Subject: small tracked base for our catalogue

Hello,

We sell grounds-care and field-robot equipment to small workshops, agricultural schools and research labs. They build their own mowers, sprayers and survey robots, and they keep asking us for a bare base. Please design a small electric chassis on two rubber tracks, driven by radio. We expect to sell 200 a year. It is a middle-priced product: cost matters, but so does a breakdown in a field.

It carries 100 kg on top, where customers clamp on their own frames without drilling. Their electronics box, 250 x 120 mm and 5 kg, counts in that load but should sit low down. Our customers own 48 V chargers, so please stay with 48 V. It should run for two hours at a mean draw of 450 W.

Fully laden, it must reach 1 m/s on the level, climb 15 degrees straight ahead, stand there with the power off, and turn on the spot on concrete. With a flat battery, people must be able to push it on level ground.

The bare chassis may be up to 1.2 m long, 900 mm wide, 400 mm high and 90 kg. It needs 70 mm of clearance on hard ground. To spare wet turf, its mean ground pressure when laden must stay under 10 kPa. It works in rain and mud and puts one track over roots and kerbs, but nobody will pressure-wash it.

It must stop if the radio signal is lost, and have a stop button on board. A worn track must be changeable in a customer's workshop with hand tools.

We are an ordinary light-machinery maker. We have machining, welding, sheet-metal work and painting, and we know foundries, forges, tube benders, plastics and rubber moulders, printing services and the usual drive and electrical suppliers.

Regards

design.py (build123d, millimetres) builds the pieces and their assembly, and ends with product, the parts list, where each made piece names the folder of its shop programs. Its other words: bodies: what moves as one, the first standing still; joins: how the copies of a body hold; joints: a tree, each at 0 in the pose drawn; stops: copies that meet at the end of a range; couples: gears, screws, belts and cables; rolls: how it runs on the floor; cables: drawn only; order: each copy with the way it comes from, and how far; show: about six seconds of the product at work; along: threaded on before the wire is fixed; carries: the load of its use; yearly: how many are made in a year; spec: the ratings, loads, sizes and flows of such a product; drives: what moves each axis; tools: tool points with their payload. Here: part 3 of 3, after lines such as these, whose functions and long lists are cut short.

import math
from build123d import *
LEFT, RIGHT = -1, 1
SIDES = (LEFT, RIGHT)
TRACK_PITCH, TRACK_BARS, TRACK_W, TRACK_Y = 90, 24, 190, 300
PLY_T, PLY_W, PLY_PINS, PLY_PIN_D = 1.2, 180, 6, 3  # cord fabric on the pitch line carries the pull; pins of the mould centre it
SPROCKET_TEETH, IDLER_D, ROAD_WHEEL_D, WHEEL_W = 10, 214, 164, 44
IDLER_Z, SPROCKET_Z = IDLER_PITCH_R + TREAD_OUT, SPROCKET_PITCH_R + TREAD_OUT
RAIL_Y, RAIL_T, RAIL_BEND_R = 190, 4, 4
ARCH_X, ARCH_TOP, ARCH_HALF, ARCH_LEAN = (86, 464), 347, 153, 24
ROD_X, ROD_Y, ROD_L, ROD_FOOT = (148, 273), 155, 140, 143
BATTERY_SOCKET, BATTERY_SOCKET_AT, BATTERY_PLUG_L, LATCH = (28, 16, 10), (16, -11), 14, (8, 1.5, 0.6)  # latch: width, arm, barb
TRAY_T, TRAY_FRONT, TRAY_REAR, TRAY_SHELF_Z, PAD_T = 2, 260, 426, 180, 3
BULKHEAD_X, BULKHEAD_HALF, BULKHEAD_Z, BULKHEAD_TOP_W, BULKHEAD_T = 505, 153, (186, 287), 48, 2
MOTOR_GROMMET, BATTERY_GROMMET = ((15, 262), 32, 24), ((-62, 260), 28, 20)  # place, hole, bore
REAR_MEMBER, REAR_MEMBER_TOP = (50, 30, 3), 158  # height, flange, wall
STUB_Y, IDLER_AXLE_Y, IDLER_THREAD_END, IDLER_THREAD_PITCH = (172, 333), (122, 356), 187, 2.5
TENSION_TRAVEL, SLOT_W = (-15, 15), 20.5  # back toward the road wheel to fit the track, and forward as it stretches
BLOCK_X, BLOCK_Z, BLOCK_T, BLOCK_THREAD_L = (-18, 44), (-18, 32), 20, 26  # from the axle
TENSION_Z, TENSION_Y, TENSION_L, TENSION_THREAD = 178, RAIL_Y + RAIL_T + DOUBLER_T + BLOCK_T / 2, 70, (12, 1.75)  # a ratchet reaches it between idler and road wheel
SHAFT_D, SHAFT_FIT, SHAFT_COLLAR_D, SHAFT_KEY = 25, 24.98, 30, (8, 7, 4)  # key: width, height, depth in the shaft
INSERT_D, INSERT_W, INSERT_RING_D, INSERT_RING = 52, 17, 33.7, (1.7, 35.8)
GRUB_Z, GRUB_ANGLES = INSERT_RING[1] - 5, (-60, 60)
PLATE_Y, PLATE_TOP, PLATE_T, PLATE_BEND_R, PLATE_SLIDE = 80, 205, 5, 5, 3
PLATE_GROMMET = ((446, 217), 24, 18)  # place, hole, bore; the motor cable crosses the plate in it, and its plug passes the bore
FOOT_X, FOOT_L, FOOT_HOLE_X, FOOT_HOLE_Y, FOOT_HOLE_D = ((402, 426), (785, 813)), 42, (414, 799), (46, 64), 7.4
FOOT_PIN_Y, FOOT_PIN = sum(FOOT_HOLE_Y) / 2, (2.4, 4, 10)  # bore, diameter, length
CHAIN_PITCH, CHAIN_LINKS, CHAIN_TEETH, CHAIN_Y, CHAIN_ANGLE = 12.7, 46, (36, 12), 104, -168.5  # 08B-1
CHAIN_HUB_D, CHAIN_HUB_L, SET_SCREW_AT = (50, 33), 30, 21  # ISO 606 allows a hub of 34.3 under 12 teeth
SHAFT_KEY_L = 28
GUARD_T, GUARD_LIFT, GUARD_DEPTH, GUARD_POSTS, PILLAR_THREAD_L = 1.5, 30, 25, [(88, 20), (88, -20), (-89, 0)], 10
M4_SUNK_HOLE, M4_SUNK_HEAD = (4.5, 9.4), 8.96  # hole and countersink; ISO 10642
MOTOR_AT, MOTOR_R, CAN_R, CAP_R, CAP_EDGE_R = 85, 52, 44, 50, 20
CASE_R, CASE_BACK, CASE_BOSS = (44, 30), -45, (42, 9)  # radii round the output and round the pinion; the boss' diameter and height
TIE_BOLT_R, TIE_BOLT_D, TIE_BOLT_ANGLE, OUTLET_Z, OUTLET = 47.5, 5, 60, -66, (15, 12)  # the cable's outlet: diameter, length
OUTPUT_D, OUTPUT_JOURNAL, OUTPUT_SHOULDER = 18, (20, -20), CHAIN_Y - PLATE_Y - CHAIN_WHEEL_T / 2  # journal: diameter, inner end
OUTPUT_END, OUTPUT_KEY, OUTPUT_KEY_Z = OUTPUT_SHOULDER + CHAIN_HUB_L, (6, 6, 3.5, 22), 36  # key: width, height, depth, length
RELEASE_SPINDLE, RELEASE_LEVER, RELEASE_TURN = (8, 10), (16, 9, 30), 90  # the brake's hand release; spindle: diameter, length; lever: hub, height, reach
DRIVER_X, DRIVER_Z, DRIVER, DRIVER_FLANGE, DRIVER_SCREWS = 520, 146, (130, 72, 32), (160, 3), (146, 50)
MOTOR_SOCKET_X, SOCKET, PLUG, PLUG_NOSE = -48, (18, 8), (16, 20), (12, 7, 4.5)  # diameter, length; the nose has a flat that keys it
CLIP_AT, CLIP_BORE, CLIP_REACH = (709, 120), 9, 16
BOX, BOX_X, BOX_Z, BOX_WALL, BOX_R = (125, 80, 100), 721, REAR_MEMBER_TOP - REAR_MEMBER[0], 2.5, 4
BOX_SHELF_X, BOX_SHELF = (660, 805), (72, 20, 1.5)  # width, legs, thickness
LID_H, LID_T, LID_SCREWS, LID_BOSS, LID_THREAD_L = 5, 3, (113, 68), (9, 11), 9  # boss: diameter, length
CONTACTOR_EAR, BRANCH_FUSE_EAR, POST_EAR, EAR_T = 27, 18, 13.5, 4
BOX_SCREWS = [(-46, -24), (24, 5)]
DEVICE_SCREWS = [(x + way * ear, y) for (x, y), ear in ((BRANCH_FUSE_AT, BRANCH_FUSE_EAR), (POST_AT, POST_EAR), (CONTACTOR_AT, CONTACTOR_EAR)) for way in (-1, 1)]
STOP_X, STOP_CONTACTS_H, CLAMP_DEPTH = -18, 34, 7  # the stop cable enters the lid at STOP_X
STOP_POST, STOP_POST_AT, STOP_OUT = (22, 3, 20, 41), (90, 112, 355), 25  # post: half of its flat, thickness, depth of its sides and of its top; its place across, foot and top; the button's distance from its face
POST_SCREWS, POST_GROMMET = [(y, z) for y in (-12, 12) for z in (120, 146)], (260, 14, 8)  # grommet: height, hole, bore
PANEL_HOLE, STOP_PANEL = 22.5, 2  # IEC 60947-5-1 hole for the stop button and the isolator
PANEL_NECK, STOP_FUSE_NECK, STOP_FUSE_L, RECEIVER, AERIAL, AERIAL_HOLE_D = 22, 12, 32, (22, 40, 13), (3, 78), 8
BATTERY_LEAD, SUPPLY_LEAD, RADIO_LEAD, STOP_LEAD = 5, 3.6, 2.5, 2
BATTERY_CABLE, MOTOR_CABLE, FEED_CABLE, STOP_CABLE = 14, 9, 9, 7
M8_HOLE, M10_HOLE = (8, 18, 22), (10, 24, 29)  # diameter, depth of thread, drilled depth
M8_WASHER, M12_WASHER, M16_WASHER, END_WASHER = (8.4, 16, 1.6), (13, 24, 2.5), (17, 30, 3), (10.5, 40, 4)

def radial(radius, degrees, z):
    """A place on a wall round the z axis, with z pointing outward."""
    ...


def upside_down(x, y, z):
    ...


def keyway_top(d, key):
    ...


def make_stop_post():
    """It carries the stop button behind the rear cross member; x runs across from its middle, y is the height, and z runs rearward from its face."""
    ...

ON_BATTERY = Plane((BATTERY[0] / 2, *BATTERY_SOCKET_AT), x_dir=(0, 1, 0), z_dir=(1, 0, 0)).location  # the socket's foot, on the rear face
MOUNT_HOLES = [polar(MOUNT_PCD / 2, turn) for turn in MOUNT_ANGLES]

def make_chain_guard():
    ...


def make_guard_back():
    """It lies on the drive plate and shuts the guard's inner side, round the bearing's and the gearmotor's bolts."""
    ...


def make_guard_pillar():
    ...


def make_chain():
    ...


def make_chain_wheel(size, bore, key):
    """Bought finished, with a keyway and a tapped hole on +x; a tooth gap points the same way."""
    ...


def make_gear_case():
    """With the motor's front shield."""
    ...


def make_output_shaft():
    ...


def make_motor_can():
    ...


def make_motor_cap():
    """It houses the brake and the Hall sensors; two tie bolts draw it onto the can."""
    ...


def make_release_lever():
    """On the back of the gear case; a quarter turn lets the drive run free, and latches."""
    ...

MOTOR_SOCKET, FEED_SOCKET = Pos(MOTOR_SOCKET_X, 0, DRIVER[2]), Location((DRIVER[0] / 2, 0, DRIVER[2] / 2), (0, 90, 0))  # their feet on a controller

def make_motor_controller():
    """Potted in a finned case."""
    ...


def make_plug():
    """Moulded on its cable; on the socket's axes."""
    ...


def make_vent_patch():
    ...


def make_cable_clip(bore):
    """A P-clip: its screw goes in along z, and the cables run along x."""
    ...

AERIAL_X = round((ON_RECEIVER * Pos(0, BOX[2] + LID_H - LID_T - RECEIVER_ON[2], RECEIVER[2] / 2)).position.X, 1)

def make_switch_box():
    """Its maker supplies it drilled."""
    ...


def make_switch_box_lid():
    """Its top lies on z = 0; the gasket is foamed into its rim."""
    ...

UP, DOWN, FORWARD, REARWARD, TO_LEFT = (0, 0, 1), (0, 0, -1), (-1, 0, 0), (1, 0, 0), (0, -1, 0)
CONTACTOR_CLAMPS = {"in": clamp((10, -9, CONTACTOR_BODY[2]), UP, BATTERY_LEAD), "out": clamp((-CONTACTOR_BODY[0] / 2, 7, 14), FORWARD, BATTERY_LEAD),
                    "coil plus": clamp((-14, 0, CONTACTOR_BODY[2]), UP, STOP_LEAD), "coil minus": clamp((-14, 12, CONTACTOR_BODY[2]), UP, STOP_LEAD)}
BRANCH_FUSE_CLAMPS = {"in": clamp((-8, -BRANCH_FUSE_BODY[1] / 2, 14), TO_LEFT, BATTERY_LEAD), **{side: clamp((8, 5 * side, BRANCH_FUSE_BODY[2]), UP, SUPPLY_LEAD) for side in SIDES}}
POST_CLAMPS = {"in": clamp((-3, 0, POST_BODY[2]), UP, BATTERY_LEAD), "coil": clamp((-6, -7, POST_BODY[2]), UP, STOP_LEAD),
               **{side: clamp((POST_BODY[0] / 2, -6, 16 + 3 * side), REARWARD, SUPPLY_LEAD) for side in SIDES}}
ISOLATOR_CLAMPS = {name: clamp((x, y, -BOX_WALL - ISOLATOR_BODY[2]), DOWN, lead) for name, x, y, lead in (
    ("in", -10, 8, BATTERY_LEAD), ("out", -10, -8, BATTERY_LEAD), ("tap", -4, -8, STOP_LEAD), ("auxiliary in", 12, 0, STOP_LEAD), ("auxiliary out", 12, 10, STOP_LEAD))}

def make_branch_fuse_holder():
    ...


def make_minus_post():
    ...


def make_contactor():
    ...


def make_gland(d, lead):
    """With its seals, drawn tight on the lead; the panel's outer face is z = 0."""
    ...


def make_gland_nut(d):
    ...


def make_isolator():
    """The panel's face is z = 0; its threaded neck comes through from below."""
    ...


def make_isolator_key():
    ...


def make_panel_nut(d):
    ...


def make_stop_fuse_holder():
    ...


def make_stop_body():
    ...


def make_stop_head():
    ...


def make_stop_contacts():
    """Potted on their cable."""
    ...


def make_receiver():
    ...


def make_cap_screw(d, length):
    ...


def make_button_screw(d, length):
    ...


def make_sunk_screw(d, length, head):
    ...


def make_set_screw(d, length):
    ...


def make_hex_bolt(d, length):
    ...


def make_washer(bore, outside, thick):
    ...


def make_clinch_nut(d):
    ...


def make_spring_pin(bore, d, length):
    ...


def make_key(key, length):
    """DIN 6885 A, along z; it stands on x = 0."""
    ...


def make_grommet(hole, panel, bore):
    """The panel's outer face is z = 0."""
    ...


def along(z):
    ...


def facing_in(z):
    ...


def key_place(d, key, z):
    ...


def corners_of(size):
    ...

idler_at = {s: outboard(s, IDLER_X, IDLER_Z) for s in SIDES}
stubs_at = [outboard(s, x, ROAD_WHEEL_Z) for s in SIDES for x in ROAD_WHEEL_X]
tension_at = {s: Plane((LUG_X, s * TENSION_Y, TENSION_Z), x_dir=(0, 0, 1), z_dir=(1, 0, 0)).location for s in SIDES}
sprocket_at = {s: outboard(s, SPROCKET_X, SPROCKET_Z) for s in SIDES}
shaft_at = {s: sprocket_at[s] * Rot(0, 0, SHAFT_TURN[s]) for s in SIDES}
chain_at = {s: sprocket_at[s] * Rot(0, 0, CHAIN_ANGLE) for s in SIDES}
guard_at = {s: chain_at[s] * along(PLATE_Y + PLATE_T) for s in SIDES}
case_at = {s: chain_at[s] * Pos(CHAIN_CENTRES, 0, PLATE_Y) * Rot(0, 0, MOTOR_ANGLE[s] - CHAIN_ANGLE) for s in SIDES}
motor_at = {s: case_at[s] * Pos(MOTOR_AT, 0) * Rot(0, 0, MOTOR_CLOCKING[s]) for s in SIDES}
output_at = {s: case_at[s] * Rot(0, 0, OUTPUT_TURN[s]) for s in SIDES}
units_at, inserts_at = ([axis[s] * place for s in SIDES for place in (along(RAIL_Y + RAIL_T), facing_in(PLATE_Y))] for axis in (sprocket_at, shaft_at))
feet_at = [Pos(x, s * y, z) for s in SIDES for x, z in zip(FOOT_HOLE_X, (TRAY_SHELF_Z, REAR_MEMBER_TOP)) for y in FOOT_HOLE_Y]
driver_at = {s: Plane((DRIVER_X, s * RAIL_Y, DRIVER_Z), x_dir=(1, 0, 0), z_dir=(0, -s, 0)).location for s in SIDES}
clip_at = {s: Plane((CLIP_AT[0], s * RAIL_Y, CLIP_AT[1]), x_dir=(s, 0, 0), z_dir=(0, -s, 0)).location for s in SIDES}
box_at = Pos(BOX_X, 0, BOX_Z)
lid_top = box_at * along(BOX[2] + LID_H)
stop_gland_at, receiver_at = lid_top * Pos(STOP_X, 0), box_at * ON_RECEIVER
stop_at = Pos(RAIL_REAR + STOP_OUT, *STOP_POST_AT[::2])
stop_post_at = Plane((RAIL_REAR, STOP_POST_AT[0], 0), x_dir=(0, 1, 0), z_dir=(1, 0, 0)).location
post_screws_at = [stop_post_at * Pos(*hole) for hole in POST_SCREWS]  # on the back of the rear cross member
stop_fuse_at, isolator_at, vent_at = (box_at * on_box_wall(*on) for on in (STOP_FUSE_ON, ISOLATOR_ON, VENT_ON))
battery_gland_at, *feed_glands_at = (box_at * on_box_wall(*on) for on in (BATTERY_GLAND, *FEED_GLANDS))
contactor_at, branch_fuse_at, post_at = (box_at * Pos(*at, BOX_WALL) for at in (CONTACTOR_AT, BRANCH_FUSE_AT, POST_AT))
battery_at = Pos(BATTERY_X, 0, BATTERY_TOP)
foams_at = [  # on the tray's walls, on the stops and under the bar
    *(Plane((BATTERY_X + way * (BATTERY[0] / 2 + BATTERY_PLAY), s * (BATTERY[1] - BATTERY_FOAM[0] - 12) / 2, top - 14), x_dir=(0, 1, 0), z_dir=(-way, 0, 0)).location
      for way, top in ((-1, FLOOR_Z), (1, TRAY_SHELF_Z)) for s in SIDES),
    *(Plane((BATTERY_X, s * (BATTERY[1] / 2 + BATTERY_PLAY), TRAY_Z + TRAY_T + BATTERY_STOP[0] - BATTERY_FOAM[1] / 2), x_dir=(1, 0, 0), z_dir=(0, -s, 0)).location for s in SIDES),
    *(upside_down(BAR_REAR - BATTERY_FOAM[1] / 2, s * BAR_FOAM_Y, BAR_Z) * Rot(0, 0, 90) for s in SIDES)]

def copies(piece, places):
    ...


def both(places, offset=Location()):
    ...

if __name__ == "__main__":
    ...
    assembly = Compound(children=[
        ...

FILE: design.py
        *copies(make_cap_screw(6, 12), [foot * along(PLATE_T) for foot in feet_at]),  # Foot screw with thread lock
        *copies(make_spring_pin(*FOOT_PIN), [upside_down(x, s * FOOT_PIN_Y, z + PLATE_T) for s in SIDES for x, z in zip(FOOT_HOLE_X, (TRAY_SHELF_Z, REAR_MEMBER_TOP))]),  # Foot pin
        *copies(make_chain_wheel(0, SHAFT_D, SHAFT_KEY), both(shaft_at, along(CHAIN_Y))),  # Large chain wheel
        *copies(make_set_screw(6, 8), both(shaft_at, radial(SHAFT_D / 2 - SHAFT_KEY[2] + SHAFT_KEY[1] + 8, 0, CHAIN_Y + SET_SCREW_AT))),  # Long set screw
        *copies(make_chain_wheel(1, OUTPUT_D, OUTPUT_KEY), both(output_at, along(CHAIN_Y - PLATE_Y))),  # Small chain wheel
        *copies(make_set_screw(6, 6), both(output_at, radial(OUTPUT_D / 2 - OUTPUT_KEY[2] + OUTPUT_KEY[1] + 6, 0, CHAIN_Y - PLATE_Y + SET_SCREW_AT))),  # Short set screw
        *copies(make_chain(), both(chain_at, along(CHAIN_Y))),  # Chain
        *copies(make_guard_back(), both(guard_at)),  # Guard back
        *copies(make_guard_pillar(), [guard_at[s] * Pos(*post, GUARD_T) for s in SIDES for post in GUARD_POSTS]),  # Guard pillar
        *copies(make_sunk_screw(4, 12, M4_SUNK_HEAD), [guard_at[s] * upside_down(*post, (M4_SUNK_HOLE[1] - M4_SUNK_HEAD) / 2 - PLATE_T) for s in SIDES for post in GUARD_POSTS]),  # Pillar screw
        *copies(make_chain_guard(), both(guard_at, facing_in(GUARD_LIFT + 2 * GUARD_T))),  # Chain guard
        *copies(make_cap_screw(4, 8), [guard_at[s] * Pos(*post, GUARD_LIFT + 2 * GUARD_T) for s in SIDES for post in GUARD_POSTS]),  # Guard screw with thread lock
        *copies(make_washer(*M8_WASHER), [case_at[s] * Pos(hole) * along(PLATE_T) for s in SIDES for hole in MOUNT_HOLES]),  # Gearmotor washer
        *copies(make_hex_bolt(8, 20), [case_at[s] * Pos(hole) * along(PLATE_T + M8_WASHER[2]) for s in SIDES for hole in MOUNT_HOLES]),  # Gearmotor bolt

        *copies(make_gear_case(), both(case_at)),  # Gear case
        *copies(make_motor_can(), both(motor_at)),  # Motor can
        *copies(make_motor_cap(), both(motor_at)),  # Motor cap
        *copies(make_output_shaft(), both(output_at)),  # Output shaft
        *copies(make_key(OUTPUT_KEY, OUTPUT_KEY[3]), both(output_at, key_place(OUTPUT_D, OUTPUT_KEY, OUTPUT_KEY_Z))),  # Output key
        *copies(make_release_lever(), both(case_at)),  # Brake release lever

        *copies(make_motor_controller(), both(driver_at)),  # Motor controller
        *copies(make_cap_screw(4, 8), [driver_at[s] * corner * along(DRIVER_FLANGE[1]) for s in SIDES for corner in corners_of(DRIVER_SCREWS)]),  # Controller screw
        *copies(make_plug(), both(driver_at, MOTOR_SOCKET)),  # Motor plug
        *copies(make_plug(), both(driver_at, FEED_SOCKET)),  # Feed plug
        clip_at[LEFT] * make_cable_clip(CLIP_BORE),  # Left cable clip-1
        clip_at[RIGHT] * make_cable_clip(CLIP_BORE),  # Right cable clip-1
        *copies(make_cap_screw(4, 6), both(clip_at, along(2))),  # Clip screw

        box_at * make_switch_box(),  # Switch box-1
        vent_at * facing_in(-BOX_WALL) * make_vent_patch(),  # Vent patch-1
        battery_gland_at * make_gland(20, BATTERY_CABLE),  # Battery gland-1
        battery_gland_at * facing_in(-BOX_WALL) * make_gland_nut(20),  # Battery gland nut-1
        *copies(make_gland(16, FEED_CABLE), feed_glands_at),  # Feed gland
        *copies(make_gland_nut(16), [place * facing_in(-BOX_WALL) for place in feed_glands_at]),  # Feed gland nut
        *copies(make_clinch_nut(5), [box_at * upside_down(*hole, -BOX_SHELF[2]) for hole in BOX_SCREWS + DEVICE_SCREWS]),  # Box nut
        *copies(make_cap_screw(5, 8), [box_at * Pos(*hole, BOX_WALL) for hole in BOX_SCREWS]),  # Box screw with thread lock
        *copies(make_cap_screw(5, 12), [box_at * Pos(*hole, BOX_WALL + EAR_T) for hole in DEVICE_SCREWS]),  # Device screw with thread lock
        branch_fuse_at * make_branch_fuse_holder(),  # Branch fuse holder-1
        post_at * make_minus_post(),  # Minus terminal-1
        contactor_at * make_contactor(),  # Contactor-1
        isolator_at * make_isolator(),  # Isolator switch-1
        isolator_at * facing_in(-STOP_PANEL) * make_panel_nut(PANEL_NECK),  # Isolator nut-1
        isolator_at * make_isolator_key(),  # Isolator key-1
        stop_at * make_stop_body(),  # Emergency stop body-1
        stop_at * make_stop_head(),  # Emergency stop button-1
        stop_at * along(STOP_PANEL - STOP_POST[1]) * make_panel_nut(PANEL_NECK),  # Emergency stop nut-1
        stop_at * make_stop_contacts(),  # Emergency stop contacts-1
        stop_post_at * make_stop_post(),  # Stop post-1
        stop_post_at * Pos(0, POST_GROMMET[0], STOP_POST[1]) * make_grommet(POST_GROMMET[1], STOP_POST[1], POST_GROMMET[2]),  # Post grommet-1
        *copies(make_clinch_nut(6), [place * facing_in(-REAR_MEMBER[2]) for place in post_screws_at]),  # Post nut
        *copies(make_cap_screw(6, 12), [place * along(STOP_POST[1]) for place in post_screws_at]),  # Post screw with thread lock
        stop_gland_at * make_gland(16, STOP_CABLE),  # Stop gland-1
        stop_gland_at * facing_in(-LID_T) * make_gland_nut(16),  # Stop gland nut-1
        stop_fuse_at * make_stop_fuse_holder(),  # Stop fuse holder-1
        stop_fuse_at * along(STOP_PANEL - BOX_WALL) * make_panel_nut(STOP_FUSE_NECK),  # Stop fuse nut-1
        lid_top * make_switch_box_lid(),  # Switch box lid-1
        lid_top * Pos(AERIAL_X, 0) * make_grommet(AERIAL_HOLE_D, LID_T, AERIAL[0]),  # Box grommet-1

        *copies(make_button_screw(4, 12), [lid_top * corner for corner in corners_of(LID_SCREWS)]),  # Lid screw
        receiver_at * make_receiver(),  # Radio receiver-1
    ])


# ---------------------------------------------------------------- product

NAME = {LEFT: "left", RIGHT: "right"}
YELLOW, BLACK, BLACK_STEEL, ZINC, STEEL = "#f7b500 paint", "#1c1c1e paint", "blackened steel", "zinc steel", "steel"  # black axles, hubs and fasteners are zinc-plated and black-passivated
S235, S355, SHEET_ALLOY, SHAFT_STEEL = "mild steel S235", "structural steel S355", "aluminium 5052-H32", "alloy steel 42CrMo4"
GEARMOTOR = "geared brushless motor 48 V 500 W, 12:1, 250 rpm, 17 N m, 35 N m peak, Hall sensors as encoder, 2 N m spring brake with latching hand release, IP54"
CONTROLLER = "brushless motor controller 48 V, 15 A, 30 A peak, with Hall, radio and enable inputs and a brake output, potted, IP65"
SEALED_BEARING = "deep groove ball bearing 6204-2RS sealed, 20 x 47 x 14, 13.5 kN"
FLANGE_UNIT = "oval flanged insert bearing unit UCFL205, bore 25, for two grub screws"
STOP = "emergency stop button 22 mm, 30 mm head, twist release, 2 NC, contacts potted on a braided 3-core cable, IP67"
STOP_FUSE = "sealed panel fuse holder 5 x 20, M12 neck, with 4 A 125 V DC fuse"
ISOLATOR = "battery isolator switch 60 V 100 A, 22 mm neck, cage clamps, with auxiliary contact and push-in key"


def thread(d, pitch, start, end, male=False):
    return {"male": male, "d": d, "pitch": pitch, "from": list(start), "to": list(end)}


def made(name, material, finish, *threads):
    return {name: {"folder": name.lower().replace(" ", "_"), "material": material, "finish": finish, **({"threads": list(threads)} if threads else {})}}


def bought(name, sold_as, finish=None, material=None, grams=None, threads=None):
    words = {"bought": sold_as, "finish": finish, "material": material, "grams": grams, "threads": threads}
    return {name: {word: value for word, value in words.items() if value}}


def gland(name, d, takes, grams):
    sold_as = f"nylon screw gland M{d} with seals and locknut, IP68, for cable of {takes} mm"
    return {**bought(name, sold_as, "black plastic", "PA6", grams, [thread(d, 1.5, (0, 0, 0), (0, 0, -7), male=True)]),
            **bought(f"{name} nut", sold_as, "black plastic", "PA6", 1, [thread(d, 1.5, (0, 0, 0), (0, 0, 4.5))])}


def chain_wheel_thread(size, bore, key):
    return [thread(6, 1, (CHAIN_HUB_D[size] / 2, 0, SET_SCREW_AT), (keyway_top(bore, key), 0, SET_SCREW_AT))]


def one(name, side):
    return f"{name}-{SIDES.index(side) + 1}"


def each(name, side, count):
    """The copies of a piece that each side has count of."""
    return [f"{name}-{SIDES.index(side) * count + k + 1}" for k in range(count)]


def every(name, count):
    return [f"{name}-{k + 1}" for k in range(count)]


def rings(name, number):
    return [f"{name} inner ring-{number}", f"{name} outer ring-{number}"]


def point(place, x=0, y=0, z=0):
    return [round(v, 2) for v in (place * Pos(x, y, z)).position]


def heading(place, x=0, y=0, z=0):
    return [round(v, 4) for v in (place * Pos(x, y, z)).position - place.position]


def put(names, way=None, travel=0, **more):
    return {"put": [names] if isinstance(names, str) else names, **({"from": list(way), "travel": travel} if way else {}), **more}


def group(name, *steps):
    return {"group": name, "steps": list(steps)}


def travel(left, right, seconds):
    """Each sprocket runs on to so many turns."""
    return {"move": {"left sprocket": 360 * left, "right sprocket": 360 * right, "roll": (left + right) / 2 * SPROCKET_TEETH * TRACK_PITCH}, "seconds": seconds}


TENSION_TURNS = [360 * end / TENSION_THREAD[1] for end in TENSION_TRAVEL]
bodies, joints, joins, couples, stops, drives = {"frame": []}, [], [], [], [], []
steps = {stage: [] for stage in ("rails", "frame", "fittings", "drives", "running gear")}

for s in SIDES:
    i, side = SIDES.index(s), NAME[s]
    OUT, IN = (0, s, 0), (0, -s, 0)
    rail, plate = f"{side.capitalize()} rail-1", f"{side.capitalize()} drive plate-1"
    bosses, stubs = each("Stub boss", s, 2), each("Stub", s, 2)
    road = [2 * i + 1, 2 * i + 2]
    idler_bearings = [rings("Wheel bearing", 9 + 2 * i + k) for k in (0, 1)]
    idler_spacers = [f"Bearing spacer-{5 + i}", f"Bearing spacer-{7 + i}"]
    outer_unit, inner_unit = ([f"Flange bearing housing-{n}", *rings("Flange bearing", n)] for n in road)
    unit_bolts, unit_washers, unit_nuts = each("Bearing bolt", s, 4), each("Bearing washer", s, 8), each("Bearing nut", s, 4)
    sleeves, foot_pins = each("Locating sleeve", s, 4), each("Foot pin", s, 2)
    (chain_key, sprocket_key), grubs = each("Shaft key", s, 2), each("Grub screw", s, 4)
    case, output, half_shaft, track, axle_copy, idler, idler_hub = (one(name, s) for name in ("Gear case", "Output shaft", "Half shaft", "Track", "Idler axle", "Idler", "Idler hub"))

    def these(*names):
        return [one(name, s) for name in names]

    bodies |= {
        f"{side} sprocket": [half_shaft, chain_key, sprocket_key, *grubs, outer_unit[1], inner_unit[1], *these("Shaft circlip", "Sprocket hub", "Sprocket", "End washer", "End bolt with thread lock", "Large chain wheel", "Long set screw")],
        f"{side} gearbox output": [output, *these("Output key", "Small chain wheel", "Short set screw")],
        f"{side} tension slide": [axle_copy, *idler_spacers, *(pair[0] for pair in idler_bearings), *these("Axle block", "Axle washer", "Idler washer", "Idler nut")],
        f"{side} brake release": these("Brake release lever"),
        f"{side} axle nut": these("Axle nut"),
        f"{side} tension screw": [one("Tension screw", s), *each("Jam nut", s, 2)],
        f"{side} idler": [idler_hub, idler, one("Idler circlip", s), *(pair[1] for pair in idler_bearings)],
        **{f"{side} {where} road wheel": [f"Wheel hub-{n}", f"Road wheel-{n}", f"Tyre-{n}", f"Wheel bearing outer ring-{2 * n - 1}", f"Wheel bearing outer ring-{2 * n}"] for where, n in zip(("front", "rear"), road)}}

    def hinge(name, place, y, on="frame"):
        return {"name": f"{side} {name}", "type": "hinge", "on": on, "moves": f"{side} {name}", "at": point(place, z=y), "axis": [0, -1, 0]}

    loosened = {f"{side} axle nut": 60}  # a sixth of a turn and no more, so that the nut still guides the block against the track's pull
    joints += [
        hinge("sprocket", sprocket_at[s], TRACK_Y), hinge("gearbox output", output_at[s], 0),
        hinge("front road wheel", stubs_at[2 * i], TRACK_Y), hinge("rear road wheel", stubs_at[2 * i + 1], TRACK_Y),
        {"name": f"{side} tension screw", "type": "hinge", "on": "frame", "moves": f"{side} tension screw", "at": point(tension_at[s]), "axis": REARWARD, "range": TENSION_TURNS, "after": loosened},
        {"name": f"{side} tension", "type": "slide", "on": "frame", "moves": f"{side} tension slide", "at": point(idler_at[s], z=RAIL_Y), "axis": FORWARD, "range": TENSION_TRAVEL,
         "after": loosened, "holds_by": [one("Axle washer", s), rail]},
        {"name": f"{side} axle nut", "type": "screw", "on": f"{side} tension slide", "moves": f"{side} axle nut", "at": point(idler_at[s], z=RAIL_Y), "axis": IN, "pitch": IDLER_THREAD_PITCH,
         "range": [0, 360]},  # the nut can be run right off
        {**hinge("brake release", case_at[s], CASE_BACK), "range": [0, RELEASE_TURN], "holds_by": [one("Brake release lever", s), case]},
        hinge("idler", idler_at[s], TRACK_Y, on=f"{side} tension slide")]
    stops += [{"joint": f"{side} tension", "at": end, "between": [axle_copy, rail]} for end in TENSION_TRAVEL]
    # By their teeth the chain gives 3 : 1, and the track turns the idler 1.13 and a road wheel 1.75 times for a turn of the sprocket
    couples += [
        {"follows": f"{side} gearbox output", "drive": f"{side} sprocket", "between": these("Small chain wheel", "Large chain wheel"), "belt": one("Chain", s)},
        {"follows": f"{side} idler", "drive": f"{side} sprocket", "between": [idler, one("Sprocket", s)], "belt": track},
        *({"follows": f"{side} {where} road wheel", "drive": f"{side} idler", "between": [f"Tyre-{n}", idler], "belt": track} for where, n in zip(("front", "rear"), road)),
        {"follows": f"{side} tension", "drive": f"{side} tension screw", "ratio": TENSION_THREAD[1] / 360, "between": these("Axle block", "Tension screw")}]
    # The gearmotor's 17 N m, 35 N m and 250 rpm through the 3:1 chain at 96%
    drives.append({"joint": f"{side} sprocket", "by": [case, output], "rated": 49, "peak": 100, "speed": 500, "brake": True})

    # Steel is MAG-welded
    joins += [[a, b, "weld"] for a, b in [
        *((rail, piece) for piece in (*bosses, *these("Beam plate", "Doubler", "Tension lug"), "Front cross member-1", "Battery tray-1", "Rear cross member-1", f"Arch leg-{i + 1}", f"Arch leg-{i + 3}")),
        *((one("Beam plate", s), boss) for boss in bosses), ("Arch top-1", f"Arch leg-{i + 1}"), ("Arch top-2", f"Arch leg-{i + 3}"), ("Battery tray-1", one("Battery stop", s)),
        these("Sprocket", "Sprocket hub")]]
    # The plugs are a push fit and come out by hand
    joins += [[a, b, "press"] for a, b in [
        *zip(each("Frame nut", s, 4), 2 * ["Battery tray-1"] + 2 * ["Rear cross member-1"]), (idler, idler_hub), *((pair[1], idler_hub) for pair in idler_bearings),
        *((f"Wheel bearing outer ring-{2 * n - k}", f"Wheel hub-{n}") for n in road for k in (0, 1)),
        *zip(sleeves, (rail, rail, plate, plate)), *((pin, plate) for pin in foot_pins), *(these(plug, "Motor controller") for plug in ("Motor plug", "Feed plug"))]]
    joins += [[f"{a}-{n}", f"{b}-{n}", "overmould"] for n in road for a, b in (("Road wheel", "Wheel hub"), ("Tyre", "Road wheel"))]
    joins += [[one("Shaft circlip", s), half_shaft, "snap"], [one("Idler circlip", s), idler_hub, "snap"], [one("Plate grommet", s), plate, "snap"]]

    steps["rails"].append(group(f"{side} side", put(rail), put(one("Doubler", s), OUT, 50), put(bosses, OUT, 100), put(one("Tension lug", s), OUT, 50), put(one("Beam plate", s), OUT, 50)))
    steps["fittings"] += [
        put(stubs, OUT, 110), put(each("Stub washer", s, 4)[::2], IN, 20), put(each("Stub nut with thread lock", s, 4)[::2], IN, 20),
        put(one("Axle block", s), OUT, 40), put(axle_copy, OUT, 120), put(one("Axle washer", s), IN, 75), put(one("Axle nut", s), IN, 70),
        group(f"{side} jam nuts", put(each("Jam nut", s, 2)[0]), put(each("Jam nut", s, 2)[1], FORWARD, 10)), put(f"@{side} jam nuts", OUT, 40), put(one("Tension screw", s), REARWARD, TENSION_L + 5),
        put(one("Motor controller", s), IN, 60), put(each("Controller screw", s, 4), IN, 60), put(one("Feed plug", s), REARWARD, 10),
        put(f"{side.capitalize()} cable clip-1", IN, 20), put(one("Clip screw", s), IN, 15)]
    steps["drives"] += [
        group(f"{side} drive", put(plate), put(one("Plate grommet", s), IN, 10), put(inner_unit, IN, 40), put(sleeves[2:], IN, 25), put(unit_washers[5::2], OUT, 20), put(unit_bolts[2:], OUT, 50), put(unit_washers[4::2], IN, 25), put(unit_nuts[2:], IN, 25),
              put(one("Guard back", s), OUT, 20), put(each("Guard pillar", s, 3), OUT, 20), put(each("Pillar screw", s, 3), IN, 20),
              put([case, output, *these("Motor can", "Motor cap", "Brake release lever")], IN, 60), put(each("Gearmotor washer", s, 3), OUT, 10), put(each("Gearmotor bolt", s, 3), OUT, 25),
              put(one("Output key", s), heading(output_at[s], x=1), 12), put(one("Small chain wheel", s), OUT, 35), put(one("Short set screw", s), heading(output_at[s], x=1), 12),
              put(one("Chain", s), in_place="opened"), put(one("Large chain wheel", s), OUT, 35),
              put(one("Chain guard", s), OUT, 40), put(each("Guard screw with thread lock", s, 3), OUT, 15)),
        put(f"@{side} drive", path=[[0, 0, 10], [10, 0, 15], [0, 0, 57], [90, 0, 0], [0, 0, 200]]), put(foot_pins, UP, 15), put(each("Foot screw with thread lock", s, 4), UP, 25),
        group(f"{side} half shaft", put(half_shaft), put(outer_unit, IN, 200), put(one("Shaft circlip", s), IN, 100), put([chain_key, sprocket_key], heading(shaft_at[s], x=1), 12)),
        put(f"@{side} half shaft", OUT, 160), put(sleeves[:2], OUT, 25), put(unit_washers[1:4:2], OUT, 20), put(unit_bolts[:2], OUT, 50), put(unit_washers[0:4:2], IN, 25), put(unit_nuts[:2], IN, 25),
        *(put(grub, heading(inserts_at[2 * i + k // 2] * radial(0, GRUB_ANGLES[k % 2], 0), z=1), 15) for k, grub in enumerate(grubs)),
        put(one("Long set screw", s), heading(shaft_at[s], x=1), 15)]
    for n in road:
        steps["running gear"] += [
            group(f"road wheel {n}", put(f"Wheel hub-{n}"), put(f"Road wheel-{n}", OUT, 45), put(f"Tyre-{n}", OUT, 45),  # wheel and tyre are moulded on
                  put(rings("Wheel bearing", 2 * n - 1), IN, 20), put(f"Bearing spacer-{n}", OUT, 35), put(rings("Wheel bearing", 2 * n), OUT, 20))]
    steps["running gear"] += [
        group(f"{side} idler", put(idler_hub), put(idler, IN, 55), put(one("Idler circlip", s), IN, 10), put(idler_bearings[0], IN, 30), put(idler_spacers[0], OUT, 50), put(idler_bearings[1], OUT, 35)),
        group(f"{side} sprocket", put(one("Sprocket hub", s)), put(one("Sprocket", s), OUT, 35)),
        group(f"{side} track", put(one("Track ply", s), in_place="wound"), put(track, in_place="wound")),  # ply and rubber are wound on the drum, then cured
        # The guide ribs pass over no mounted wheel: the slack loop is opened round the four loose wheels on a fixture, and all five slide on together. A track is changed the same way
        group(f"{side} track set", put(f"@{side} sprocket"), put(f"@{side} idler", OUT, 80), *(put(f"@road wheel {n}", OUT, 80) for n in road), put(f"@{side} track", in_place="opened")),
        put(f"@{side} track set", OUT, 160), put([f"Stub washer-{2 * n}" for n in road], OUT, 20), put([f"Stub nut with thread lock-{2 * n}" for n in road], OUT, 20),
        put(idler_spacers[1], OUT, 45), put(one("Idler washer", s), OUT, 30), put(one("Idler nut", s), OUT, 25), put(one("End washer", s), OUT, 10), put(one("End bolt with thread lock", s), OUT, 30)]

bodies["stop button"] = ["Emergency stop button-1"]
joints.append({"name": "stop button", "type": "slide", "on": "frame", "moves": "stop button", "at": point(stop_at), "axis": DOWN, "range": [0, 5], "holds_by": ["Emergency stop button-1", "Emergency stop body-1"]})
joins += [["Box shelf-1", "Rear cross member-1", "weld"], *([nut, "Box shelf-1", "press"] for nut in every("Box nut", 8)), *([nut, "Rear cross member-1", "press"] for nut in every("Post nut", 4)), ["Post grommet-1", "Stop post-1", "snap"], ["Isolator key-1", "Isolator switch-1", "press"],
          ["Box grommet-1", "Switch box lid-1", "snap"], ["Battery plug-1", "Battery-1", "snap"], *([f"{name} cable grommet-1", "Bulkhead-1", "snap"] for name in ("Motor", "Battery")),
          ["Battery pad-1", "Battery tray-1", "glue"], *([piece, "Switch box-1", "glue"] for piece in ("Radio receiver-1", "Vent patch-1")),
          *([foam, on, "glue"] for foam, on in zip(every("Battery foam", 8), 4 * ["Battery tray-1"] + every("Battery stop", 2) + 2 * ["Battery bar-1"]))]
# Steel screws and plain nuts are set in medium thread lock, but for the tension screws and the axle and battery bar nuts, which are turned in service
# The switch box is bedded on its shelf in neutral-curing silicone sealant, which shuts its screw holes. The foam is closed-cell EPDM
order = [
    *steps["rails"], put("@left side"), put(["Front cross member-1", "Battery tray-1", "Rear cross member-1"], (0, 1, 0), 50), put("@right side", (0, 1, 0), 50), put(every("Battery stop", 2), UP, 110), put("Box shelf-1", DOWN, 30),
    put(every("Arch leg", 4), UP, 50), put(every("Arch top", 2), UP, 50), put([f"Frame nut-{k}" for k in (1, 2, 5, 6)], DOWN, 90), put([f"Frame nut-{k}" for k in (3, 4, 7, 8)], path=[[0, 0, -10], [-30, 0, 0], [0, 0, -60]]),
    put(every("Box nut", 8), DOWN, 30), put(every("Post nut", 4), FORWARD, 40), *steps["fittings"], *steps["drives"],
    group("switch box", put("Switch box-1"), put("Vent patch-1", path=[[0, -10, 0], [0, 0, 30]]),
          *(step for k, place in enumerate(feed_glands_at, 1) for step in (put(f"Feed gland-{k}", heading(place, z=1), 12), put(f"Feed gland nut-{k}", path=[heading(place, z=-10), [0, 0, 100]]))),
          put("Stop fuse holder-1", heading(stop_fuse_at, z=1), 35), put("Stop fuse nut-1", path=[heading(stop_fuse_at, z=-35), [0, 0, 50]]),
          put("Isolator switch-1", path=[heading(isolator_at, z=-15), [0, 0, 50]]), put("Isolator nut-1", heading(isolator_at, z=1), 20), put("Isolator key-1", heading(isolator_at, z=1), 30),
          put("Radio receiver-1", path=[[15, 0, 0], [0, 0, 90]])),
    put("@switch box", path=[[0, 0, 51], [5, 0, 4], [25, 0, 0], [0, 0, 180]]), put(every("Box screw with thread lock", 2), UP, 105),
    put("Battery gland-1", path=[heading(battery_gland_at, z=10), [0, 0, -120]]), put("Battery gland nut-1", path=[heading(battery_gland_at, z=-15), [0, 0, 100]]),
    *(put(device, path=[[0, 0, 14], [x, y, 0], [0, 0, 90]]) for device, x, y in (("Minus terminal-1", -8, 0), ("Branch fuse holder-1", 6, 0), ("Contactor-1", -4, 0))),
    put(every("Device screw with thread lock", 6), UP, 105),
    group("lid", put("Switch box lid-1"), put("Box grommet-1", UP, 10), put("Stop gland-1", UP, 12), put("Stop gland nut-1", DOWN, 10)),
    put("@lid", UP, 60), put(every("Lid screw", 4), UP, 15),
    group("stop post", put("Stop post-1"), put("Post grommet-1", REARWARD, 10), put(["Emergency stop body-1", "Emergency stop button-1"], UP, 20), *(put(f"Emergency stop {part}-1", DOWN, 20) for part in ("nut", "contacts"))),
    put("@stop post", REARWARD, 60), put(every("Post screw with thread lock", 4), REARWARD, 20),
    group("bulkhead", put("Bulkhead-1"), put(["Motor cable grommet-1", "Battery cable grommet-1"], FORWARD, 10)),
    put("@bulkhead", path=[[0, 0, 25], [-4, 0, 0], [0, 0, 150]]), put(every("Bulkhead screw with thread lock", 4), UP, 15),
    *(put(one("Motor plug", s), (0, -s, 0), 10) for s in SIDES),  # each is led through its plate's grommet first, the right one through the bulkhead's before that
    put("Slatted floor-1", UP, 60), put(every("Tie rod", 4), UP, 20), put(every("Lower rod nut", 4), DOWN, 12), put(every("Floor nut", 4), UP, 130),
    *steps["running gear"],
    put("Battery pad-1", UP, 100), *(put(f"Battery foam-{k}", path=[heading(place, z=10), [0, 0, 100]]) for k, place in reversed(list(enumerate(foams_at[:6], 1)))), put("Battery-1", UP, 160),
    group("battery bar", put("Battery bar-1"), put(every("Battery foam", 8)[6:], DOWN, 10)),
    put(every("Bar nut", 4)[::2], UP, 35), put("@battery bar", UP, 90), put(every("Bar nut", 4)[1::2], UP, 30), put(every("Rod cap", 4), UP, 15),
    put("Battery plug-1", REARWARD, 15)]


def cable(d, finish, *corners, arcs=1):
    """It runs straight from corner to corner, and round each of them on 3.2 diameters' radius, in so many arcs."""
    corners = [Vector(corner) for corner in corners]
    ways = [(b - a).normalized() for a, b in zip(corners, corners[1:])]
    through = [(corners[0], ways[0])]
    for corner, before, after in zip(corners[1:], ways, ways[1:]):
        reach = max(3.2 * d * math.tan(math.radians(before.get_angle(after) / 2)), d)
        start, end = corner - before * reach, corner + after * reach
        bend = Edge.make_tangent_arc(start, before, end)
        through += [(start, before), *((bend @ (k / arcs), bend % (k / arcs)) for k in range(1, arcs)), (end, after)]
    through.append((corners[-1], ways[-1]))
    return {"d": d, "finish": finish, "through": [["frame", [round(v, 2) for v in at], [round(v, 3) for v in way]] for at, way in through]}


def leave(terminal, reach):
    return [point(terminal), point(terminal, z=reach)]


def enter(terminal, reach):
    return leave(terminal, reach)[::-1]


def through(place, *heights):
    return [point(place, z=z) for z in heights]


def clamps_of(place, clamps):
    return {name: place * mouth * along(-CLAMP_DEPTH) for name, (mouth, _) in clamps.items()}


def lengthwise(place, x, y, z, way):
    """A place whose z runs that way along the other's x; its y stays the other's."""
    return place * Location((x, y, z), (0, 90 * way, 0))


# Supply rails
#   48 V, 60 A from the battery, which holds the main fuse: keyed plug, 2 x 6 mm2 to isolator, contactor and branch fuses, and back from the minus terminal
#   48 V, 30 A fuse for each controller: 2 x 2.5 mm2 in its feed cable; the controller is set to allow 25 A for 10 s, and to hold the mean to the motor's 12.5 A
#   48 V stop line, 0.75 mm2: from the isolator straight to its 4 A fuse, then through the isolator's auxiliary contact to both contacts of the stop button
#     one contact feeds the contactor's coil alone; the other feeds each controller's enable input, a core of the feed cable, from a crimped splice in the box
#     the stop cable has three cores of 0.75 mm2 in a steel braid: one leads out to both contacts, and one comes back from each
#   5 V, 0.2 A for the Hall sensors and the receiver: made from the enable input in each controller
# Each motor is run by the controller on its own side, through the ten cores of its cable and the Motor plug
#   motor: three-phase bridge, 3 x 2.5 mm2; Hall sensors: three inputs, five shielded cores; brake: its own output, 24 V mean, 0.6 A from the enable input, two cores
#   receiver: one input on each controller, three cores of the feed cable, Feed plug
# Stop button or isolator: the contactor opens, the bridges go off and the brakes fall in; a motor that coasts can feed none of them. Afterwards the controllers wait for the sticks to be centred
# If a fuse or the battery's protection opens downhill, the bus rises: at 58 V each controller shorts its phases, which stops the feedback at once, and lets its brake fall in
ORANGE, RED, DARK, GREY = "#f2501e plastic", "red plastic", "black plastic", "grey plastic"
FEED_CORES = {"plus": (0, 1.8), "minus": (0, -1.8), "stop": (2.3, 0), "radio": (-2.5, 0)}  # where they lie in the cable
contactor, branch, post, isolator = (clamps_of(*device) for device in ((contactor_at, CONTACTOR_CLAMPS), (branch_fuse_at, BRANCH_FUSE_CLAMPS), (post_at, POST_CLAMPS), (isolator_at, ISOLATOR_CLAMPS)))
battery_poles = battery_at * ON_BATTERY * along(BATTERY_SOCKET[2] + BATTERY_PLUG_L)
battery_end, *feed_start = (gland_at * facing_in(-7) for gland_at in (battery_gland_at, *feed_glands_at))
plus_core, minus_core = (battery_end * Pos(0, way * BATTERY_LEAD / 2) for way in (-1, 1))
stop_fuse_in, stop_fuse_out = (stop_fuse_at * upside_down(0, y, -STOP_FUSE_L) for y in (-3, 3))
stop_outlet, stop_start = stop_at * facing_in(-13 - STOP_CONTACTS_H), stop_gland_at * facing_in(-7)
stop_in, coil_stop_out, driver_stop_out = (stop_start * Pos(*seat) for seat in ((1.3, 0), (-0.7, 1.2), (-0.7, -1.2)))
receiver_out = {s: receiver_at * Pos(-4 * s, 8, RECEIVER[2]) for s in SIDES}
feed_clip = {s: lengthwise(clip_at[s], 0, CLIP_REACH, CLIP_BORE / 2 + 1.5, s) for s in SIDES}
motor_plug, feed_plug = ({s: driver_at[s] * socket * along(SOCKET[1] + PLUG[1]) for s in SIDES} for socket in (MOTOR_SOCKET, FEED_SOCKET))
motor_outlet = {s: motor_at[s] * radial(CAN_R + OUTLET[1], 0, OUTLET_Z) for s in SIDES}
in_box = {name: {s: start * Pos(seat) for s, start in zip(SIDES, feed_start)} for name, seat in FEED_CORES.items()}
cables = [
    cable(BATTERY_CABLE, ORANGE, *leave(battery_poles, 30), (484, -56, 262), (535, -70, 258), *enter(battery_end, -83)),
    cable(BATTERY_LEAD, RED, *leave(plus_core, 12), (700, -20, 188), *enter(isolator["in"], 18)),
    cable(BATTERY_LEAD, DARK, *leave(minus_core, 16), (694, -21, 154), *enter(post["in"], 29)),
    cable(BATTERY_LEAD, RED, point(isolator["out"]), *enter(contactor["in"], 37)),
    cable(BATTERY_LEAD, RED, *leave(contactor["out"], 24), point(branch["in"])),
    cable(STOP_LEAD, RED, *leave(isolator["tap"], 13), *enter(stop_fuse_in, 9)),
    cable(STOP_LEAD, RED, *leave(stop_fuse_out, 7), *enter(isolator["auxiliary in"], 14)),
    cable(STOP_LEAD, RED, *leave(isolator["auxiliary out"], 9), *enter(stop_in, 10)),
    cable(STOP_CABLE, DARK, *leave(stop_outlet, 48), (785, STOP_POST_AT[0], POST_GROMMET[0]), *enter(stop_start, -54)),
    cable(STOP_LEAD, RED, *leave(coil_stop_out, 10), (679, -9, 166), *enter(contactor["coil plus"], 9)),
    cable(STOP_LEAD, DARK, *leave(contactor["coil minus"], 16), *enter(post["coil"], 18)),
    cable(SUPPLY_LEAD, RED, *leave(branch[LEFT], 20), (743, 9, 138), *enter(in_box["plus"][LEFT], 7)),
    cable(SUPPLY_LEAD, RED, *leave(branch[RIGHT], 15), (720, 28, 157), (749, 15, 142), *enter(in_box["plus"][RIGHT], 18)),
    cable(SUPPLY_LEAD, DARK, *leave(post[LEFT], 14), *enter(in_box["minus"][LEFT], 15)),
    cable(SUPPLY_LEAD, DARK, *leave(post[RIGHT], 10), *enter(in_box["minus"][RIGHT], 10)),
    *(cable(STOP_LEAD, RED, *leave(driver_stop_out, 10), (681, 5, 174), (680, 15, 165), corner, *enter(in_box["stop"][s], 5)) for s, corner in zip(SIDES, ((770, -1, 148), (721, 13, 151)))),
    *(cable(RADIO_LEAD, GREY, *leave(receiver_out[s], 26), corner, *enter(in_box["radio"][s], 6)) for s, corner in zip(SIDES, ((731, 5, 150), (751, 5, 148)))),
    *(cable(FEED_CABLE, DARK, *leave(start, -45), (772, s * 120, 134), *through(feed_clip[s], 63, -30), *enter(feed_plug[s], 20)) for s, start in zip(SIDES, feed_start)),
    cable(MOTOR_CABLE, DARK, *leave(motor_outlet[LEFT], 34), (449, -101, 217), *enter(motor_plug[LEFT], 30), arcs=4),
    cable(MOTOR_CABLE, DARK, *leave(motor_outlet[RIGHT], 20), (484, 15, 262), (474, 24, 207), (433, 101, 233), *enter(motor_plug[RIGHT], 30), arcs=4)]

product = {
    "name": "Rubber track robot chassis",
    "yearly": 200,
    "pieces": {
        **made("Left rail", S235, YELLOW), **made("Right rail", S235, YELLOW), **made("Beam plate", S235, YELLOW), **made("Doubler", S355, YELLOW), **made("Stub boss", S355, YELLOW), **made("Tension lug", S235, YELLOW),
        **made("Front cross member", S355, YELLOW), **made("Battery tray", S235, YELLOW), **made("Battery stop", S235, YELLOW), **made("Rear cross member", S235, YELLOW), **made("Box shelf", S235, YELLOW), **made("Stop post", S235, YELLOW),
        **made("Arch top", S355, YELLOW), **made("Arch leg", S355, YELLOW), **made("Slatted floor", SHEET_ALLOY, "aluminium"), **made("Battery bar", S355, "#4a5052 paint"),
        **made("Battery pad", "rubber EPDM", "black rubber"), **made("Battery foam", "foam", "black rubber"), **made("Track", "rubber NR", "#34373c rubber"), **made("Tyre", "rubber NR", "#1c1d1f rubber"),
        **made("Road wheel", "PA6-GF30", "#161618 plastic"), **made("Idler", "HDPE", "#1f2223 plastic"), **made("Wheel hub", S355, BLACK_STEEL), **made("Idler hub", S355, ZINC),
        **made("Stub", "steel C45", BLACK_STEEL), **made("Idler axle", SHAFT_STEEL, BLACK_STEEL), **made("Bearing spacer", S355, BLACK_STEEL),
        **made("Axle block", S355, BLACK_STEEL, thread(*TENSION_THREAD, *((x, TENSION_Z - IDLER_Z, 0) for x in (BLOCK_X[1] - BLOCK_THREAD_L, BLOCK_X[1])))),
        **made("Sprocket", S355, BLACK), **made("Sprocket hub", S355, BLACK), **made("Half shaft", SHAFT_STEEL, BLACK_STEEL),
        **made("Left drive plate", S355, YELLOW), **made("Right drive plate", S355, YELLOW),  # in the cold-forming grade S355MC to EN 10149-2, which bends round one thickness
        **made("Chain guard", SHEET_ALLOY, YELLOW), **made("Guard back", SHEET_ALLOY, "aluminium"), **made("Bulkhead", SHEET_ALLOY, YELLOW),

        **bought("Battery", "lithium battery 48 V 25 Ah with protection board, thermistor, 60 A fuse, power socket and charge socket", "#2f3a46 plastic", "ABS", 7250),
        **bought("Battery plug", "battery plug 2-pole 60 A, keyed, latching, IP67", "#f2501e plastic", "PA6", 18),
        **bought("Track ply", f"endless cord fabric EP200, dipped for rubber, {TRACK_BARS * TRACK_PITCH} x {PLY_W} x {PLY_T}", "black", "fabric", 470),
        **bought("Gear case", GEARMOTOR, "aluminium", "aluminium A380", 1750, [thread(8, 1.25, (hole.X, hole.Y, 0), (hole.X, hole.Y, -M8_HOLE[1])) for hole in MOUNT_HOLES]),
        **bought("Motor can", GEARMOTOR, "#33373d paint", "steel", 1850), **bought("Motor cap", GEARMOTOR, "aluminium", "aluminium A380", 950),
        **bought("Output shaft", GEARMOTOR, STEEL, "steel", 155), **bought("Brake release lever", GEARMOTOR, "black plastic", "PA6", 10),
        **bought("Motor controller", CONTROLLER, "black paint", "aluminium", 450),
        **bought("Motor plug", "sealed round plug, keyed, 3 poles of 30 A and 7 signal poles, moulded on its cable", "black plastic", "PVC", 12),
        **bought("Feed plug", "sealed round plug, keyed, 2 poles of 30 A and 4 signal poles, moulded on its cable", "black plastic", "PVC", 12),
        **bought("Flange bearing housing", FLANGE_UNIT, BLACK, "cast iron", 430), **bought("Flange bearing outer ring", FLANGE_UNIT, STEEL, "bearing steel 100Cr6", 105),
        **bought("Flange bearing inner ring", FLANGE_UNIT, STEEL, "bearing steel 100Cr6", 86,
                 [thread(6, 1, *(point(radial(d / 2, turn, GRUB_Z)) for d in (INSERT_RING_D, SHAFT_D))) for turn in GRUB_ANGLES]), **bought("Grub screw", "ISO4026 M6x6"),
        **bought("Large chain wheel", "sprocket 08B-1, 36 teeth, bore 25, keyway 8", BLACK_STEEL, "steel C45", 860, chain_wheel_thread(0, SHAFT_D, SHAFT_KEY)),
        **bought("Small chain wheel", "sprocket 08B-1, 12 teeth, bore 18, keyway 6", BLACK_STEEL, "steel C45", 220, chain_wheel_thread(1, OUTPUT_D, OUTPUT_KEY)),
        **bought("Chain", "roller chain 08B-1, simplex, 46 pitches", STEEL, "steel", 410),
        **bought("Wheel bearing inner ring", SEALED_BEARING, STEEL, "bearing steel 100Cr6"), **bought("Wheel bearing outer ring", SEALED_BEARING, BLACK_STEEL, "bearing steel 100Cr6"),
        **{name: {"bought": f"parallel key DIN6885 A {key[0]} x {key[1]} x {length}", "material": "steel C45", "finish": STEEL} for name, key, length in (
            ("Shaft key", SHAFT_KEY, SHAFT_KEY_L), ("Output key", OUTPUT_KEY, OUTPUT_KEY[3]))},
        **bought("Tie rod", f"ROD M6x{ROD_L}", BLACK_STEEL), **bought("Rod cap", "DIN1587 M6", BLACK_STEEL),
        **bought("Lower rod nut", "ISO4032 M6", BLACK_STEEL), **bought("Floor nut", "ISO4032 M6", BLACK_STEEL), **bought("Bar nut", "ISO4032 M6", BLACK_STEEL),
        **bought("Axle nut", "ISO4032 M20", BLACK_STEEL), **bought("Axle washer", "thick washer DIN7349 M20, 21 x 44 x 8", BLACK_STEEL, "steel"),
        **bought("Idler nut", "ISO10511 M16x1.5", BLACK_STEEL), **bought("Idler washer", "ISO7089 M16", BLACK_STEEL),
        **bought("Stub nut with thread lock", "ISO4035 M16x1.5"), **bought("Stub washer", "ISO7089 M16"), **bought("Tension screw", f"ISO4017 M12x{TENSION_L}"), **bought("Jam nut", "ISO4035 M12"),
        **bought("End washer", "shaft end washer 10.5 x 40 x 4", BLACK_STEEL, "steel"), **bought("End bolt with thread lock", "ISO4017 M10x25", BLACK_STEEL),
        **bought("Bearing bolt", "ISO4017 M12x40", BLACK_STEEL), **bought("Bearing washer", "ISO7089 M12"), **bought("Bearing nut", "ISO7040 M12"),

        **bought("Locating sleeve", "slotted spring pin ISO 13337 16 x 16, light duty", BLACK_STEEL, "spring steel"), **bought("Foot pin", "slotted spring pin ISO 8752 4 x 10, heavy duty", BLACK_STEEL, "spring steel"),
        **bought("Shaft circlip", "shaft circlip DIN 471 25 x 1.2, groove 23.9 x 1.3", BLACK_STEEL, "spring steel"), **bought("Idler circlip", "shaft circlip DIN 471 55 x 2, groove 52 x 2.15", BLACK_STEEL, "spring steel"),
        **bought("Gearmotor bolt", "ISO4017 M8x20"), **bought("Gearmotor washer", "ISO7089 M8"), **bought("Foot screw with thread lock", "ISO4762 M6x12", ZINC), **bought("Frame nut", "CLINCH M6"),
        **bought("Long set screw", "ISO4026 M6x8"), **bought("Short set screw", "ISO4026 M6x6"), **bought("Bulkhead screw with thread lock", "ISO4762 M4x8", ZINC),
        **bought("Guard pillar", f"hexagon standoff M4 x {GUARD_LIFT}, female-female, 7 across flats, zinc-plated steel", ZINC, "steel", 10,
                 [thread(4, 0.7, (0, 0, end), (0, 0, abs(end - PILLAR_THREAD_L))) for end in (0, GUARD_LIFT)]),
        **bought("Pillar screw", "ISO10642 M4x12", ZINC), **bought("Guard screw with thread lock", "ISO4762 M4x8", ZINC), **bought("Controller screw", "ISO4762 M4x8", ZINC), **bought("Clip screw", "ISO4762 M4x6", ZINC),
        **bought("Switch box", "glass-filled polyester enclosure 125 x 80 x 100, IP67, with four M4 inserts", "grey plastic", "PBT-GF30", 210,
                 [thread(4, 0.7, point(corner, z=BOX[2]), point(corner, z=BOX[2] - LID_THREAD_L)) for corner in corners_of(LID_SCREWS)]),
        **bought("Switch box lid", "glass-filled polyester enclosure lid 125 x 80 x 5 with foamed-in gasket", "grey plastic", "PBT-GF30", 48),
        **bought("Box screw with thread lock", "ISO4762 M5x8", ZINC), **bought("Device screw with thread lock", "ISO4762 M5x12", ZINC), **bought("Box nut", "CLINCH M5"),
        **bought("Post screw with thread lock", "ISO4762 M6x12", ZINC), **bought("Post nut", "CLINCH M6"),
        **bought("Lid screw", "ISO7380 M4x12", ZINC),
        **gland("Battery gland", 20, "10 to 14", 10), **gland("Feed gland", 16, "4.5 to 10", 6), **gland("Stop gland", 16, "4.5 to 10", 6), **bought("Vent patch", "self-adhesive membrane vent 10 mm on polyester backing, IP67", "white plastic", "PET", 0.05),
        **{f"{name} cable grommet": {"bought": f"rubber grommet {hole} x {bore}, {BULKHEAD_T} mm panel", "finish": "black rubber", "material": "rubber EPDM"} for name, (_, hole, bore) in (
            ("Motor", MOTOR_GROMMET), ("Battery", BATTERY_GROMMET))},
        **bought("Plate grommet", f"rubber grommet {PLATE_GROMMET[1]} x {PLATE_GROMMET[2]}, {PLATE_T} mm panel", "black rubber", "rubber EPDM"),
        **bought("Box grommet", "rubber grommet 8 x 3, 3 mm panel", "black rubber", "rubber EPDM", 1),
        **bought("Post grommet", f"rubber grommet {POST_GROMMET[1]} x {POST_GROMMET[2]}, {STOP_POST[1]} mm panel", "black rubber", "rubber EPDM"),
        **bought("Left cable clip", f"rubber-lined P-clip {CLIP_BORE} mm, M4", BLACK_STEEL, "steel", 6), **bought("Right cable clip", f"rubber-lined P-clip {CLIP_BORE} mm, M4", BLACK_STEEL, "steel", 6),
        **bought("Minus terminal", "distribution terminal block 100 A, cage clamps", "black plastic", "PA6", 25),
        **bought("Branch fuse holder", "two-way blade fuse holder, cage clamps, with two 30 A 58 V fuses", "black plastic", "PA6", 30),
        **bought("Contactor", "DC contactor 60 A with precharge, 48 V coil with suppressor, cage clamps", "black plastic", "PA6", 150),
        **bought("Isolator switch", ISOLATOR, "black plastic", "PA6", 80, [thread(PANEL_NECK, 1.5, (0, 0, 0), (0, 0, 8.5), male=True)]),
        **bought("Isolator nut", ISOLATOR, "black plastic", "PA6", 4, [thread(PANEL_NECK, 1.5, (0, 0, -STOP_PANEL - 6), (0, 0, -STOP_PANEL))]), **bought("Isolator key", ISOLATOR, "red plastic", "PA6", 5),
        **bought("Emergency stop body", STOP, "black plastic", "PA6", 14, [thread(PANEL_NECK, 1.5, (0, 0, -13), (0, 0, -0.5), male=True)]), **bought("Emergency stop button", STOP, "red plastic", "PA6", 9),
        **bought("Emergency stop nut", STOP, "grey plastic", "PA6", 4, [thread(PANEL_NECK, 1.5, (0, 0, -STOP_PANEL - 6), (0, 0, -STOP_PANEL))]), **bought("Emergency stop contacts", STOP, "grey plastic", "PA6", 28),
        **bought("Stop fuse holder", STOP_FUSE, "black plastic", "PA6", 6, [thread(STOP_FUSE_NECK, 1, (0, 0, -12), (0, 0, -0.5), male=True)]),
        **bought("Stop fuse nut", STOP_FUSE, "black plastic", "PA6", 1, [thread(STOP_FUSE_NECK, 1, (0, 0, -STOP_PANEL - 6), (0, 0, -STOP_PANEL))]),
        **bought("Radio receiver", "2.4 GHz radio receiver, 5 V, with fail-safe", "black plastic", "ABS", 14)},
    "bodies": bodies, "joins": joins, "joints": joints, "stops": stops, "couples": couples, "drives": drives, "cables": cables, "order": order,
    "rolls": {"along": FORWARD, "wheels": []},  # every wheel runs on a track, none on the floor
    "tools": [{"on": f"Arch top-{k + 1}", "at": [x, 0, ARCH_TOP], "payload_kg": 50} for k, x in enumerate(ARCH_X)],
    "carries": [{"on": every("Arch top", 2), "newtons": 1000}],
    "show": [travel(1.5, 1.5, 2.5), travel(2, 1, 1.5), travel(0, 0, 2.5)],
    "spec": {"grams": 82000, "size": [990, 790, 394], "volts": 48, "watts": 450, "run_hours": 2, "use": "vehicle, outdoor", "rpm": 3000},
}
